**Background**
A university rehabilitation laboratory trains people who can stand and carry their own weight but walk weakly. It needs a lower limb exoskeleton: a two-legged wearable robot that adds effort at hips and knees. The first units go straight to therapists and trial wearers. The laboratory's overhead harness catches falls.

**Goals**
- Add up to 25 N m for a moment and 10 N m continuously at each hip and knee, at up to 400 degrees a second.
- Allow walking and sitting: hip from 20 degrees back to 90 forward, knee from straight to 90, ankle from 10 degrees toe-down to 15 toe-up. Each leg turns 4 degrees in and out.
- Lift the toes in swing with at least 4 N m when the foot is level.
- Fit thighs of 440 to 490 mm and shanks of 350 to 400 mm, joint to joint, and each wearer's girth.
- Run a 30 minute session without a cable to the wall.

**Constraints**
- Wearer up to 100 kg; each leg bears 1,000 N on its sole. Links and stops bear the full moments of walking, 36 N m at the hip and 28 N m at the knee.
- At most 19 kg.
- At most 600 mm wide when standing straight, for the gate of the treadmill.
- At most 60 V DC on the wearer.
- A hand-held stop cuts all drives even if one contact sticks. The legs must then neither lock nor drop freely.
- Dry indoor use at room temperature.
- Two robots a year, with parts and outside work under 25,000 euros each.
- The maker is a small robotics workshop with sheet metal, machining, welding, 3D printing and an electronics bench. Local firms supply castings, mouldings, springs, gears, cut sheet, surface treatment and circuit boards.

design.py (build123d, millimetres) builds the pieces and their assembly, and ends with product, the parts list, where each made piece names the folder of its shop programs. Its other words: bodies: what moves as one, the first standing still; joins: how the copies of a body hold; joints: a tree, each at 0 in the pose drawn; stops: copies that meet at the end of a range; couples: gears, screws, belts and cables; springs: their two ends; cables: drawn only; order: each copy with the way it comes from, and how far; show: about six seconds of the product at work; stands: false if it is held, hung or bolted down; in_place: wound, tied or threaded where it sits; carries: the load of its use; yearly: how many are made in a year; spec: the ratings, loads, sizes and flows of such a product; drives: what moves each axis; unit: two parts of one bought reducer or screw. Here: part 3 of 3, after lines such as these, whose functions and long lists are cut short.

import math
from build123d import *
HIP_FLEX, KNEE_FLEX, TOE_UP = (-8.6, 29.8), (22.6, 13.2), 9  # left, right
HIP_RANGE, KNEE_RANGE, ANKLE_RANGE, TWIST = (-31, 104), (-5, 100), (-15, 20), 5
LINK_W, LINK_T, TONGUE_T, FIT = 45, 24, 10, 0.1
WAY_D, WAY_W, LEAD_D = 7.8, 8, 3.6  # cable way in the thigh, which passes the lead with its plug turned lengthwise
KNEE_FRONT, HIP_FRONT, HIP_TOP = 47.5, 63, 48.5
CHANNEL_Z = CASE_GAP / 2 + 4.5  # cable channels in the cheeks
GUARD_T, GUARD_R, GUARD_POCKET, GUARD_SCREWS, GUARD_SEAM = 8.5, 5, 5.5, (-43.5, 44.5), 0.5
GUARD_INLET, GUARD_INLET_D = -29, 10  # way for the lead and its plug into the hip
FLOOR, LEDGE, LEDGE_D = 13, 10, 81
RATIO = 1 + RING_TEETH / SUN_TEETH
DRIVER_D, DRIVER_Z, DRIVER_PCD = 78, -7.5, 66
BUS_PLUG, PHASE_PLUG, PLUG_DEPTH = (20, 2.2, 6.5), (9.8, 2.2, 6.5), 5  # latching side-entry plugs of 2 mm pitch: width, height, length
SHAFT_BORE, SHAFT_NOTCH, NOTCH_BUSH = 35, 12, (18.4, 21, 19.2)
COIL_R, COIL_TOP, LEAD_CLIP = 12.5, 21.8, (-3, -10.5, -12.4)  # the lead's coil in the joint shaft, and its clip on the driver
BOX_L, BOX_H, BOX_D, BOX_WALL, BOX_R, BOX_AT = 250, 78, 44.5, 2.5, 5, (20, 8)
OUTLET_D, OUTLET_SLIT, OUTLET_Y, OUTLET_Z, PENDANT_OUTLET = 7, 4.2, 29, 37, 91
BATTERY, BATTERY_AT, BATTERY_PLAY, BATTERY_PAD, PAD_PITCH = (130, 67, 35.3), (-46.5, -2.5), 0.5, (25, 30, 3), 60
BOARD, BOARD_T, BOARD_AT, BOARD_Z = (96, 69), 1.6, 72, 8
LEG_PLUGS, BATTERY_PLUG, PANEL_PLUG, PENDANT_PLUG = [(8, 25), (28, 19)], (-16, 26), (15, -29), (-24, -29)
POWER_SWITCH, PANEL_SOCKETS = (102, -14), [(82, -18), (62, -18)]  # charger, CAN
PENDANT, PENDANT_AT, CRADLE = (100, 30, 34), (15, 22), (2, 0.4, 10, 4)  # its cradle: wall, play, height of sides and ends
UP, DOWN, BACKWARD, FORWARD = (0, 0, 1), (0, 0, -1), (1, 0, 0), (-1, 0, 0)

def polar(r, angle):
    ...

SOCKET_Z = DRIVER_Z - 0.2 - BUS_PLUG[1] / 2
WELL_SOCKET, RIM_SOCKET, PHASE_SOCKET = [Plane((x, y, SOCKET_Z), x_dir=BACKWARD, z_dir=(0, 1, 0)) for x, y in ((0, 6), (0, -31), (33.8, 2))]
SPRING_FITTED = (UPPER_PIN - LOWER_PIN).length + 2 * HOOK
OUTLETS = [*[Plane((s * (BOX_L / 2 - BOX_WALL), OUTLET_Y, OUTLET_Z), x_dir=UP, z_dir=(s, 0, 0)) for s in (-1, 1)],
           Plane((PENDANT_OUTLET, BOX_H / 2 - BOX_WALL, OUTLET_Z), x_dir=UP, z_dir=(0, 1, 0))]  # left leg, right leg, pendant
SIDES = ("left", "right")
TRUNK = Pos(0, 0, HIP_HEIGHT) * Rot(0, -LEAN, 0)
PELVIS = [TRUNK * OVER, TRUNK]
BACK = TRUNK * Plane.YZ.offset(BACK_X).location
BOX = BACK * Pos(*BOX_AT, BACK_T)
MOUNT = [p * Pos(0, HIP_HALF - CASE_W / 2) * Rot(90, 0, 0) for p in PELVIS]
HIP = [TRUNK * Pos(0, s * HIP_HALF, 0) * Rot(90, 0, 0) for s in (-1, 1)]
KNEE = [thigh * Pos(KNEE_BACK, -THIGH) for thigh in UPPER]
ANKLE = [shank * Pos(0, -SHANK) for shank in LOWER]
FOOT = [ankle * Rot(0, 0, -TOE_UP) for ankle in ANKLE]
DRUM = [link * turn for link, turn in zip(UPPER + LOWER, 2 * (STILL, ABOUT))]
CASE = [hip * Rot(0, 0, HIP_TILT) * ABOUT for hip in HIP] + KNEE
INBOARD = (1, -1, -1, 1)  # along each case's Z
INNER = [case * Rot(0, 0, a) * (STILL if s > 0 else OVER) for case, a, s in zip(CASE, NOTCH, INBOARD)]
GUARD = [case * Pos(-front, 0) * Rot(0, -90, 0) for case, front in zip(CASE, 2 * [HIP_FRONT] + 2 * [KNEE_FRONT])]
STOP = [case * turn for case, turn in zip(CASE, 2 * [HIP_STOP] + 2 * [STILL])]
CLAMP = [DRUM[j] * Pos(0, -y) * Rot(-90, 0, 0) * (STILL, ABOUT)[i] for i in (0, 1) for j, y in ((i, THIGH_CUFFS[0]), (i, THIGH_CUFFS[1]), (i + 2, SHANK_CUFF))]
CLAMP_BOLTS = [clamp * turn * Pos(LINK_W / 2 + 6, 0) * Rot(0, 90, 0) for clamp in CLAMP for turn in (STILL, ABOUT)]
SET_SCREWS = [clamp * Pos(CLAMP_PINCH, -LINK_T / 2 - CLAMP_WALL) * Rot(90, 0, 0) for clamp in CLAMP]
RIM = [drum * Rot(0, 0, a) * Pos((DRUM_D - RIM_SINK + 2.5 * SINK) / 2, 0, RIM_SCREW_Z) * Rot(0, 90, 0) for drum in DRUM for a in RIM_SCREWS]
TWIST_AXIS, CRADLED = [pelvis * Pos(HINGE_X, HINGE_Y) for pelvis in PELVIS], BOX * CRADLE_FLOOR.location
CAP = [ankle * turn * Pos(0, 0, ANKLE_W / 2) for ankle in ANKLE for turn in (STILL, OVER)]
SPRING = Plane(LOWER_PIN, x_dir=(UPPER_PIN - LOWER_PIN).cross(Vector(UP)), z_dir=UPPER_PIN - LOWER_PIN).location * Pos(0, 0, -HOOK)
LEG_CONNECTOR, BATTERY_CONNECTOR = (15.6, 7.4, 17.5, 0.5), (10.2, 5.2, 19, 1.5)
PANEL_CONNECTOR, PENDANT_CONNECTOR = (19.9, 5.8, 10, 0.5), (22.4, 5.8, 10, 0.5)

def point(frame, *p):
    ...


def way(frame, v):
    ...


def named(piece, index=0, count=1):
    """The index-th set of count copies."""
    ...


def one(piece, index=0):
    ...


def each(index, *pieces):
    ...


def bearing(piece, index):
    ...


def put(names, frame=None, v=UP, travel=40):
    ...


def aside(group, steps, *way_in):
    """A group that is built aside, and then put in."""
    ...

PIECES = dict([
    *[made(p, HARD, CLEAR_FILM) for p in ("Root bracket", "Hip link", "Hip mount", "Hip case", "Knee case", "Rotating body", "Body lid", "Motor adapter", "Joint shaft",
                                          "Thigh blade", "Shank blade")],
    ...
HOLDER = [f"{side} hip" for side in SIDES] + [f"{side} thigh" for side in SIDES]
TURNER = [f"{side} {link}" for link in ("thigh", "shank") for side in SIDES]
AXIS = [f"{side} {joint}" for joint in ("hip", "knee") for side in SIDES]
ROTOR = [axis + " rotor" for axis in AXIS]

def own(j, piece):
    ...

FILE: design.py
def case_copies(j):
    return [*(own(j, p) for p in ("case", "guard", "outer ring", "inner ring")), *named("Guard screw", j, 2), *named("Stop screw", j, 2), *named("Adapter screw", j, 6),
            *named("Ring screw", j, 12), *[n for p in ("Planet gear", "Planet pin", "Needle cage", "Carrier screw") for n in named(p, j, 3)], *named("Joint bearing inner", j, 2),
            *each(j, "Stop bar", "Motor adapter", "Joint shaft", "Angle ring", "Notch bush", "Planet carrier", "Carrier cap", "Rotor bearing outer", "Sun bearing outer")]


def drum_copies(j):
    return [*each(j, "Rotating body", "Body lid", "Servo driver", "Bus plug", "Phase plug", "Stator", "Ring gear"), *named("Lid screw", j, 2), *named("Rim screw", j, 2),
            *named("Driver screw", j, 3), *named("Joint bearing outer", j, 2), *named("Tab screw", j, 4), *named("Lap washer", j, 4), *named("Lap screw", j, 4)]


def cuff_copies(k):
    return [*each(k, "Cuff clamp", "Cuff", "Cuff strap", "Cuff pad", "Cuff screw", "Clamp screw"), *named("Clamp bolt", k, 2)]


def leg_bodies(i):
    return {
        HOLDER[i]: [*case_copies(i), *each(i, "Hip mount", "Twist bolt", "Hip grommet"), *named("Mount screw", i, 6)],
        TURNER[i]: [*drum_copies(i), *case_copies(i + 2), *cuff_copies(3 * i), *cuff_copies(3 * i + 1), *each(i, "Thigh fork", "Thigh blade", "Knee bush"), one("Bus plug", 4 + i),
                    *named("Tab screw", 4 + i, 4)],
        TURNER[i + 2]: [*drum_copies(i + 2), *cuff_copies(3 * i + 2), *each(i, "Shank fork", "Shank blade", "Ankle frame", "Spring support", "Ankle spring"),
                        one("Spring pin", 2 * i), *named("Frame screw", i, 4), *named("Support screw", i, 4), *named("Ankle cap", i, 2), *named("Cap screw", i, 8),
                        *named("Ankle bearing outer", i, 2)],
        f"{SIDES[i]} foot": [*each(i, "Connection plate", "Ankle shaft", "Foot bracket", "Midfoot plate", "Sole plate", "Tread", "Toe pad", "Heel pad", "Toe strap", "Heel strap"),
                             one("Spring pin", 2 * i + 1), *named("Ankle bearing inner", i, 2), *named("Tab screw", 6 + i, 4), *named("Flange screw", i, 4),
                             *named("Midfoot screw", i, 4)],
        **{ROTOR[j]: each(j, "Rotor", "Rotor hub", "Sun gear", "Encoder magnet", "Rotor bearing inner", "Sun bearing inner") for j in (i, i + 2)},
    }


def servo_joins(j):
    glued = (("Stator", "Rotating body"), ("Ring gear", "Rotating body"), ("Rotor", "Rotor hub"), ("Encoder magnet", "Rotor hub"), ("Angle ring", "Joint shaft"),
             ("Notch bush", "Joint shaft"))
    pressed = (("Sun gear", "Rotor hub"), ("Rotor bearing inner", "Rotor hub"), ("Sun bearing inner", "Sun gear"), ("Bus plug", "Servo driver"), ("Phase plug", "Servo driver"))
    return [*[[*each(j, *pair), "glue"] for pair in glued], *[[*each(j, *pair), "press"] for pair in pressed],
            *[[race, one(seat_of, j), "press"] for race, seat_of in zip(named("Joint bearing outer", j, 2), ("Rotating body", "Body lid"))],
            *[[pin, one("Planet carrier", j), "press"] for pin in named("Planet pin", j, 3)]]


def leg_joins(i):
    return [[one("Bus plug", 4 + i), one("Servo driver", i), "press"], [*each(i, "Hip grommet", "Hip guard"), "snap"], [*each(i, "Knee bush", "Knee case"), "press"],
            *[[*each(i, "Root pin", p), "press"] for p in ("Root bracket", "Hip link")], *[[bush, one("Hip link", i), "press"] for bush in named("Twist bush", i, 2)],
            [*each(i, "Ankle shaft", "Connection plate"), "press"], *[[race, one("Ankle shaft", i), "press"] for race in named("Ankle bearing inner", i, 2)],
            [one("Spring pin", 2 * i), one("Spring support", i), "press"], [one("Spring pin", 2 * i + 1), one("Connection plate", i), "press"],
            *[[*each(k, "Cuff strap", "Cuff"), "glue"] for k in range(3 * i, 3 * i + 3)],
            *[[one(pad, i), one("Sole plate", i), "glue"] for pad in ("Tread", "Toe pad", "Heel pad", "Midfoot plate", "Toe strap", "Heel strap")]]


def hinge(name, on, moves, frame, v, limits=None, drawn=0, **more):
    return {"name": name, "type": "hinge", "on": on, "moves": moves, "at": point(frame, 0, 0), "axis": way(frame, v),
            **({"range": [a - drawn for a in limits]} if limits else {}), **more}


def leg_joints(i):
    side = SIDES[i]
    return [hinge(f"{side} hip twist", "trunk", HOLDER[i], TWIST_AXIS[i], UP, (-TWIST, TWIST), holds_by="load"),
            hinge(AXIS[i], HOLDER[i], TURNER[i], HIP[i], DOWN, HIP_RANGE, HIP_FLEX[i]),
            hinge(AXIS[i + 2], TURNER[i], TURNER[i + 2], KNEE[i], UP, KNEE_RANGE, KNEE_FLEX[i]),
            hinge(f"{side} ankle", TURNER[i + 2], f"{side} foot", ANKLE[i], DOWN, ANKLE_RANGE, TOE_UP, holds_by="load", lifted=True),
            hinge(ROTOR[i], TURNER[i], ROTOR[i], HIP[i], DOWN), hinge(ROTOR[i + 2], TURNER[i + 2], ROTOR[i + 2], KNEE[i], UP)]


def leg_stops(i):
    ends = [(f"{SIDES[i]} hip twist", a, each(i, "Hip mount", "Hip link")) for a in (-TWIST, TWIST)]
    ends += [(f"{SIDES[i]} ankle", a - TOE_UP, each(i, "Connection plate", "Ankle frame")) for a in ANKLE_RANGE]
    for j, limits, drawn in ((i, HIP_RANGE, HIP_FLEX[i]), (i + 2, KNEE_RANGE, KNEE_FLEX[i])):
        ends += [(AXIS[j], a - drawn, [one("Rotating body", j), other]) for a, other in zip(limits, (own(j, "case"), one("Stop bar", j)))]
    return [{"joint": joint, "at": a, "between": pair} for joint, a, pair in ends]


def joint_order(j):
    """The press on the sun's shank is backed through the carrier's bore. Carrier and joint shaft slide into their bearings by hand."""
    drum, case, below = DRUM[j], CASE[j], (0, -1, 0)
    gears = [put([one("Planet carrier", j)]), put(bearing("Sun bearing", j), drum), put([*each(j, "Ring gear", "Sun gear"), *named("Planet gear", j, 3)], drum, DOWN),
             *[put(names, drum, DOWN) for names in (named("Needle cage", j, 3), named("Planet pin", j, 3), [one("Carrier cap", j)], named("Carrier screw", j, 3))]]
    rotor = [put([one("Rotor hub", j)]), put(bearing("Rotor bearing", j), drum), put([one("Rotor", j)], drum)]
    driver = [put([one("Servo driver", j)]), put([one("Phase plug", j)] + [one("Bus plug", 4 + j)] * (j < 2), drum, below)]
    lid = [put([one("Body lid", j)]), put(bearing("Joint bearing", 2 * j + 1), drum, DOWN), *aside(f"{AXIS[j]} driver", driver, drum), put(named("Driver screw", j, 3), drum, DOWN)]
    servo = [put([one("Rotating body", j)]), put(bearing("Joint bearing", 2 * j), drum), *aside(f"{AXIS[j]} gears", gears, drum, DOWN), put([one("Stator", j)], drum, DOWN),
             *aside(ROTOR[j], rotor, drum, DOWN), put([one("Encoder magnet", j)], drum, DOWN), *aside(f"{AXIS[j]} lid", lid, drum, DOWN), put(named("Lid screw", j, 2), drum, DOWN),
             *[put([one("Rim screw", n)], RIM[n], UP, 15) for n in (2 * j, 2 * j + 1)]]
    shaft = [put([one("Joint shaft", j)]), put([one("Angle ring", j)], drum)]
    plug = {"put": [one("Bus plug", j)], "path": [[(PLUG_DEPTH + 0.5) * c for c in way(drum, below)], [40 * c for c in way(drum, DOWN)]]}
    grommet = put([one("Hip grommet", j)], GUARD[j]) if j < 2 else put([one("Knee bush", j - 2)], case, (0, 1, 0), 45)
    return {"group": AXIS[j], "steps": [
        put([own(j, "case")]), *aside(f"{AXIS[j]} servo", servo, case, BACKWARD, 130), put([one("Motor adapter", j)], drum), put(named("Adapter screw", j, 6), drum),
        *aside(f"{AXIS[j]} shaft", shaft, drum, DOWN), plug, put([one("Notch bush", j)], drum, DOWN),
        put([own(j, "outer ring")], drum), put(named("Ring screw", 2 * j, 6), drum), put([own(j, "inner ring")], drum, DOWN), put(named("Ring screw", 2 * j + 1, 6), drum, DOWN),
        put([own(j, "guard")], GUARD[j]), grommet, put(named("Guard screw", j, 2), GUARD[j]),
        put([one("Stop bar", j)], STOP[j], BACKWARD), put(named("Stop screw", j, 2), STOP[j], BACKWARD)]}


def ankle_order(i):
    ankle, foot, above, below = ANKLE[i], FOOT[i], (0, 1, 0), (0, -1, 0)
    caps = [put(names, CAP[k]) for k in (2 * i, 2 * i + 1) for names in (bearing("Ankle bearing", k), [one("Ankle cap", k)], named("Cap screw", k, 4))]
    sole = [put([one("Sole plate", i)]), put([one("Midfoot plate", i)], foot, above), put(named("Midfoot screw", i, 4), foot, below),
            put(each(i, "Toe pad", "Heel pad"), foot, above), {"put": each(i, "Toe strap", "Heel strap"), "in_place": "threaded"}, put([one("Tread", i)], foot, below)]
    return {"group": f"{SIDES[i]} ankle", "steps": [
        put([one("Connection plate", i)]), put([one("Foot bracket", i)], foot, below), put(named("Tab screw", 6 + i, 4), foot),
        put([one("Ankle frame", i)], ankle, above, 90), put([one("Ankle shaft", i)], ankle, UP, 60), *caps,
        put([one("Shank blade", i)], ankle, above, 50), put(named("Frame screw", i, 4), ankle), put([one("Spring support", i)], ankle, FORWARD, 60),
        put(named("Support screw", i, 4), ankle), put([one("Ankle spring", i)], ankle, FORWARD, 60), put(named("Spring pin", i, 2), ankle),
        *aside(f"{SIDES[i]} sole", sole, foot, below), put(named("Flange screw", i, 4), foot, below)]}

def leg_order(i):
    thigh, shank, below = DRUM[i], DRUM[i + 2], (0, -1, 0)

    def clamp(k, link, travel):
        return [put([one("Cuff clamp", k)], link, below, travel), *[put([one("Clamp bolt", n)], CLAMP_BOLTS[n], UP, 15) for n in (2 * k, 2 * k + 1)],
                put([one("Clamp screw", k)], SET_SCREWS[k], UP, 15)]

    return {"group": f"{SIDES[i]} leg", "steps": [
        joint_order(i), put([f"@{AXIS[i]}"]), put([one("Hip mount", i)], MOUNT[i]), put(named("Mount screw", i, 6), MOUNT[i]),
        put([one("Thigh fork", i)], thigh, below), put(named("Tab screw", i, 4), thigh), *clamp(3 * i, thigh, 170),
        put([one("Thigh blade", i)], thigh, below, 125), *[put(named(p, i, 4), thigh) for p in ("Lap washer", "Lap screw")], *clamp(3 * i + 1, thigh, 95),
        joint_order(i + 2), put([f"@{AXIS[i + 2]}"], thigh, below), put(named("Tab screw", 4 + i, 4), KNEE[i]),
        put([one("Shank fork", i)], shank, below), put(named("Tab screw", i + 2, 4), shank), *clamp(3 * i + 2, shank, 150),
        ankle_order(i), put([f"@{SIDES[i]} ankle"], shank, below, 120), *[put(named(p, i + 2, 4), shank) for p in ("Lap washer", "Lap screw")],
        *[put([one(p, k)], CLAMP[k], (0, 1, 0), 20) for k in range(3 * i, 3 * i + 3) for p in ("Cuff", "Cuff pad", "Cuff screw")],
        {"put": named("Cuff strap", i, 3), "in_place": "threaded"}]}


def side_order(i):
    pelvis, side = PELVIS[i], SIDES[i]
    root = [put([one("Hip link", i)]), *[put([bush], pelvis, v) for bush, v in zip(named("Twist bush", i, 2), (UP, DOWN))],
            put([one("Root bracket", i)], pelvis, (1, -1, 0)), put([one("Root pin", i)], pelvis, UP, 55)]
    return [*aside(f"{side} root", root, pelvis, FORWARD), put(named("Root screw", i, 4), pelvis, FORWARD),
            leg_order(i), put([f"@{side} leg"], pelvis, FORWARD), put([one("Twist bolt", i)], pelvis, UP, 60),
            put([one("Trunk band", i)], TRUNK, FORWARD), put(named("Band screw", i, 2), TRUNK, FORWARD, 20)]


CONNECTORS = [*named("Leg connector", 0, 2), "Battery connector-1", "Panel connector-1", "Pendant connector-1"]
BOX_ORDER = [
    *aside("box", [put(["Controller box-1"]), put(named("Box insert", 0, 6), BOX, UP, 55),
                   *[put([one("Box grommet", k)], BOX * outlet.location, UP, 15) for k, outlet in enumerate(OUTLETS)]], BOX),
    *[put(named(p, 0, 4), BOX, UP, 60) for p in ("Box washer", "Box screw")],
    *aside("board", [put(["Controller board-1"]), put(CONNECTORS, BOX)], BOX, UP, 50), put(named("Small screw", 0, 4), BOX, UP, 50),
    put(named("Battery pad", 0, 2), BOX, UP, 50), *aside("pack", [put(["Battery-1"]), put(["Battery ribbon-1"], BOX, (0, -1, 0), 70)], BOX, UP, 50),
    *aside("panel", [put(["Box lid-1"]), put(["Power switch-1", "Charging socket-1", "Data socket-1"], BOX), put(named("Socket nut", 0, 2), BOX, DOWN)], BOX),
    put(named("Small screw", 2, 2), BOX), put(["Pendant-1", "Stop button-1"], CRADLED)]


def run(body, frame, *rows):
    """Points of a cable, each with its heading, in the frame of a piece."""
    return [[body, point(frame, *p), way(frame, v)] for p, v in rows]


def winding(centre, r, start, angles, z_at):
    """Points of a coil, at those angles from its start; negative angles turn clockwise."""
    sense = math.copysign(1, angles[-1])
    return [(Vector(*centre, z_at(a)) + Vector(polar(r, start + a)), (*polar(sense, start + a + 90), 0)) for a in angles]


def into_servo(j):
    """From the cheek's channel through the grip in the shaft's notch, then about two turns round the shaft's bore to the clip on the driver.
    The coil takes the joint's motion as bending: its radius stays between 11 and 15."""
    inner, outer, height = NOTCH_BUSH
    notch = (DRUM[j].inverse() * INNER[j] * Pos(BACKWARD)).position
    start = math.degrees(math.atan2(notch.Y, notch.X)) + 90
    sweep = (math.degrees(math.atan2(LEAD_CLIP[1], LEAD_CLIP[0])) - start - 120) % 360 + 480
    steps = round(sweep / 90)
    coil = winding((0, 0), COIL_R, start, [sweep * k / steps for k in range(steps)], lambda a: (COIL_TOP + LEAD_CLIP[2]) * a / sweep - COIL_TOP)
    return (run(HOLDER[j], INNER[j], ((outer + 3, 0, CHANNEL_Z - 2.1), FORWARD), ((inner, 0, height), FORWARD), ((9.1, -5.3, COIL_TOP - 1), (-0.5, -0.87, 0.15)))
            + run(HOLDER[j], DRUM[j], *coil[:2]) + run(TURNER[j], DRUM[j], *coil[3:], (LEAD_CLIP, BACKWARD)))


def bus_cores(j, x):
    return run(TURNER[j], DRUM[j], (LEAD_CLIP, BACKWARD), ((x, WELL_SOCKET.origin.Y - BUS_PLUG[2], SOCKET_Z), (0, 1, 0)))


def through_wall(outlet):
    return run("trunk", BOX * outlet.location, ((0, 0, -1.5), UP), ((0, 0, BOX_WALL + 3), UP))


def hip_lead(i):
    s, inboard, top, front = 2 * i - 1, INBOARD[i], BOARD_Z + BOARD_T + LEG_CONNECTOR[2], -HIP_FRONT
    x, y, beside_pack = BOARD_AT + LEG_PLUGS[i][0], LEG_PLUGS[i][1], BOX_H / 2 - BOX_WALL - 2.7
    inside = [((x + s * 8.4, y + 7.2, top + 11), (s * 0.75, 0.66, 0))] if i else [((x - 10.5, y + 4, top + 11), (-1, 0.38, 0)),
                                                                                    *[((along, beside_pack, OUTLET_Z), FORWARD) for along in (45, -105)]]
    return (run("trunk", BOX, ((x, y, top), UP), *inside) + through_wall(OUTLETS[i])
            + run("trunk", BACK, ((s * 175, 22, 37), (s, -0.9, -0.6)), ((s * 205, -6, 16), (s, -0.4, -0.6)))
            + run(HOLDER[i], CASE[i], ((front - 30, GUARD_INLET - 10, inboard * 10), (1, 0.8, -inboard * 0.8)), ((front - 11, GUARD_INLET, 0), BACKWARD),
                  ((front - 5, GUARD_INLET, 0), BACKWARD), ((front + 6, GUARD_INLET + 10, inboard * 5), (0, 1, inboard / 2)),
                  ((front + 6.5, -9, inboard * 12), (0.1, 1, inboard * 0.65)), ((front + 18.5, 2, inboard * 18.3), BACKWARD))
            + into_servo(i))


def knee_lead(i):
    """The loop under the knee guard pays out when the thigh is lengthened."""
    j, s, x, z, below = i + 2, INBOARD[i + 2], -KNEE_FRONT - GUARD_POCKET / 2, SOCKET_Z - 0.8, (0, -1, 0)
    side, bend = CHANNEL_Z - 2.2, 11
    return (run(TURNER[i], DRUM[i], *[((0, y, z), below) for y in (RIM_SOCKET.origin.Y - BUS_PLUG[2], -DRIVER_D / 2)], *[((0, y, 0), below) for y in (-58, -200, -350)])
            + run(TURNER[i], KNEE[i], ((-27.6, 55, 0), (-0.05, -1, 0)), ((-30, 43.5, 0), (-0.5, -0.87, 0)), ((-38.3, 33.3, -s * 1.2), (-0.64, -0.77, 0)),
                  ((x, 10, s * (side - 2 * bend)), below), ((x, -22, s * (side - 2 * bend)), below), ((x, -22 - bend, s * (side - bend)), (0, 0, s)),
                  ((x, -22, s * side), (0, 1, 0)), ((x, 15, s * side), (0, 1, 0)), ((x + bend, 15 + bend, s * side), BACKWARD), ((-31.4, 22.7, s * side), (1, -1, 0)))
            + into_servo(j))


def phase_wire(j, k):
    """The motor's own tail. Its quarter turn round the lid is the slack for plugging it in with the lid off."""
    x, r, top, low = 4 + 1.4 * k, PHASE_SOCKET.origin.X + 2 * k, LEDGE + 1.3, 0.8 - LINK_T / 2
    return run(TURNER[j], DRUM[j], ((x, -39.3, top), (0, -1, 0)), ((x, -42.6, top), (0, -1, 0)), ((x, -46.6, top - 4), DOWN), ((x, -46.6, low + 4), DOWN),
               ((x, -42.6, low), (0, 1, 0)), *winding((0, 0), r, -90, (24, 55), lambda a: low), ((r, PHASE_SOCKET.origin.Y - PHASE_PLUG[2], SOCKET_Z), (0, 1, 0)))


def pendant_lead():
    """0.8 m of it lie in a hank beside the cradle."""
    x, y, top, r = BOARD_AT + PENDANT_PLUG[0], PENDANT_PLUG[1], BOARD_Z + BOARD_T + PENDANT_CONNECTOR[2], 20
    hank = winding((PENDANT_OUTLET + r, BOX_H / 2 + r + 3), r, 180, range(0, -6 * 360, -90), lambda a: OUTLET_Z + a / 90)
    return (run("trunk", BOX, ((x, y, top), UP), ((x, y + 15, top + 15), (0, 1, 0)), ((x + 21, 4, OUTLET_Z), BACKWARD), ((PENDANT_OUTLET, 24, OUTLET_Z), (0, 1, 0)))
            + through_wall(OUTLETS[2]) + run("trunk", BOX, *hank) + run("trunk", CRADLED, ((PENDANT[0] / 2, 0, PENDANT[1] / 2), FORWARD)))


def panel_wire(k):
    """Two for the power switch, two for the charger and three for CAN; each makes a loop, so that the lid can be lifted to unplug them."""
    (x, y), dx, depth = [(POWER_SWITCH, 2, 18), (POWER_SWITCH, -2, 18), *[(PANEL_SOCKETS[0], d, 13) for d in (1, -1)], *[(PANEL_SOCKETS[1], d, 13) for d in (1.5, 0, -1.5)]][k]
    pin, top = BOARD_AT + PANEL_PLUG[0] + 2.5 * (3 - k), BOARD_Z + BOARD_T + PANEL_CONNECTOR[2]
    out, back = Vector(x + dx, 0, BOX_D + BOX_WALL - depth - 4), Vector(pin, 0, top + 4)
    return run("trunk", BOX, ((out.X, y, out.Z + 4), DOWN), ((out.X, y + 4, out.Z), (0, 1, 0)), (out, (0, 1, 0)),
               ((out + back) / 2 + Vector(0, (back - out).length / 2), back - out), (back, (0, -1, 0)), ((pin, PANEL_PLUG[1] + 4, back.Z), (0, -1, 0)), ((pin, PANEL_PLUG[1], top), DOWN))


def battery_wire(s):
    x, y, top, bend = BOARD_AT + BATTERY_PLUG[0] + 2.5 * s, BATTERY_PLUG[1], BOARD_Z + BOARD_T + BATTERY_CONNECTOR[2], 9.5 + 1.7 * s
    return run("trunk", BOX, ((BATTERY_AT[0] + BATTERY[0] / 2, y, top + bend), BACKWARD), ((x - bend, y, top + bend), BACKWARD), ((x, y, top), DOWN))


GAIT = [(-6, 10, 12), (0, 40, -6), (22, 57, 2), (38, 28, 6), (36, 12, 1), (24, 18, 9), (8, 7, 13)]  # hip, knee and ankle through one stride


def stride(k):
    move = {}
    for i, side in enumerate(SIDES):
        hip, knee, ankle = GAIT[(k + 4 * i) % len(GAIT)]
        move |= {f"{side} hip": hip - HIP_FLEX[i], f"{side} knee": knee - KNEE_FLEX[i], f"{side} ankle": ankle - TOE_UP, f"{side} hip twist": (hip - 16) / 8}
    return {"move": move, "seconds": 0.42, "steady": True}


product = {
    "name": "Lower limb rehabilitation exoskeleton",
    "yearly": 2,
    "pieces": PIECES,
    "bodies": {"trunk": ["Back plate-1"], **leg_bodies(0), **leg_bodies(1)},
    "joins": [*[join for j in range(4) for join in servo_joins(j)], *leg_joins(0), *leg_joins(1),
              *[[insert, "Controller box-1", "press"] for insert in named("Box insert", 0, 6)], *[[c, "Controller board-1", "solder"] for c in CONNECTORS],
              *[[grommet, "Controller box-1", "snap"] for grommet in named("Box grommet", 0, 3)], ["Power switch-1", "Box lid-1", "snap"],
              *[["Trunk strap-1", band, "glue"] for band in named("Trunk band", 0, 2)],
              ["Battery ribbon-1", "Controller box-1", "glue"], ["Pendant-1", "Controller box-1", "rests"],
              # Each pad is a glued-on hook half and loop half, which part for a change of battery
              *[[pad, other, "glue"] for pad in named("Battery pad", 0, 2) for other in ("Controller box-1", "Battery-1")]],
    "joints": leg_joints(0) + leg_joints(1),
    "stops": leg_stops(0) + leg_stops(1),
    "couples": [{"follows": ROTOR[j], "drive": AXIS[j], "ratio": -RATIO, "between": [one("Sun gear", j), one("Planet gear", 3 * j)], "unit": True} for j in range(4)],
    # 0.3 N m/A at 4 A rated and 10 A peak, times 9, less the gears' loss; 1,080 rpm at the motor
    "drives": [{"joint": AXIS[j], "by": each(j, "Stator", "Rotor"), "rated": 10, "peak": 25, "speed": 720, "brake": False} for j in range(4)],
    "springs": [{"copy": one("Ankle spring", i), "from": [f"{SIDES[i]} foot", point(ANKLE[i] * SPRING, 0, 0, 0)],
                 "to": [TURNER[i + 2], point(ANKLE[i] * SPRING, 0, 0, SPRING_FITTED)]} for i in (0, 1)],
    # Rails
    #   48 V pack, 35 A peak: battery, two 1.5 mm2 wires, XT30, 12 A time-lag fuse on the controller board. It is charged through the lid's socket, a 2 A fuse and a diode.
    #   48 V motor bus, 10 A rated and 20 A for a moment, as each driver draws 5 A at most: a 35 A relay, then two transistors for the soft start.
    #     The pendant's stop button has one contact in the relay's coil and one in the transistors' gates; either cuts all four drives, and only the walk key starts them again.
    #   48 V logic, 0.5 A: its own fuse and the power switch feed the four drivers' logic, the relay's coil and the board's 3.3 V converter; it stays on after a stop.
    #     The drivers then short their windings, which damps each joint with about 0.18 N m for each degree a second; there are no brakes or fans.
    #   3.3 V 0.5 A: microcontroller, CAN transceiver, and the pendant's keys and lamp, which blinks when the pack runs low; all reach the pendant by its eight-core lead.
    # Each motor has three phase wires (4 A, 10 A peak) and a plug to the driver in its rotating body.
    # That driver reads the rotor's magnet and, absolutely, the magnet ring on the joint shaft: no joint is homed, and each wearer's limits are set through the data socket.
    # Each leg has a seven-core lead (4 x AWG 22 ETFE, two a pole, 10 A; logic rail; CAN pair) from the board to the hip driver,
    #   and another from there to the knee driver, which ends the bus in 120 ohms.
    "cables": [*[{"d": LEAD_D, "finish": "black rubber", "through": path} for path in (*[lead(i) for lead in (hip_lead, knee_lead) for i in (0, 1)], pendant_lead())],
               *[{"d": 1.2, "finish": colour, "through": bus_cores(j, x)} for j in range(4) for x, colour in ((3, "white plastic"), (5, "red plastic"), (7, "black plastic"))],
               *[{"d": 1.2, "finish": colour, "through": phase_wire(j, k)} for j in range(4) for k, colour in ((-1, "red plastic"), (0, "yellow plastic"), (1, "blue plastic"))],
               *[{"d": 1.2, "finish": "white plastic", "through": panel_wire(k)} for k in range(7)],
               *[{"d": 2.4, "finish": colour, "through": battery_wire(s)} for s, colour in ((-1, "red plastic"), (1, "black plastic"))]],
    "order": [put(["Back plate-1"]), *BOX_ORDER, *side_order(0), *side_order(1), {"put": ["Trunk strap-1"], "in_place": "threaded"}],
    "show": [stride(k) for k in range(1, 2 * len(GAIT) + 1)],
    "stands": False,  # its wearer holds it upright and keeps the balance
    # A wearer of 100 kg, on one leg at a time. The sole passes it to the floor; only a leg that hangs plumb passes it to the back plate, as the drives give way first.
    "carries": [{"on": [one("Midfoot plate", i)], "newtons": 1000} for i in (0, 1)],
    "spec": {"grams": 15100,
             "volts": 48,
             # What links and stops must bear: the whole moments of walking. The wearer's muscles and the drives share them.
             "loads": [{"joint": axis, "newton_metres": torque} for axis, torque in zip(AXIS, (36, 36, 28, 28))]},
}
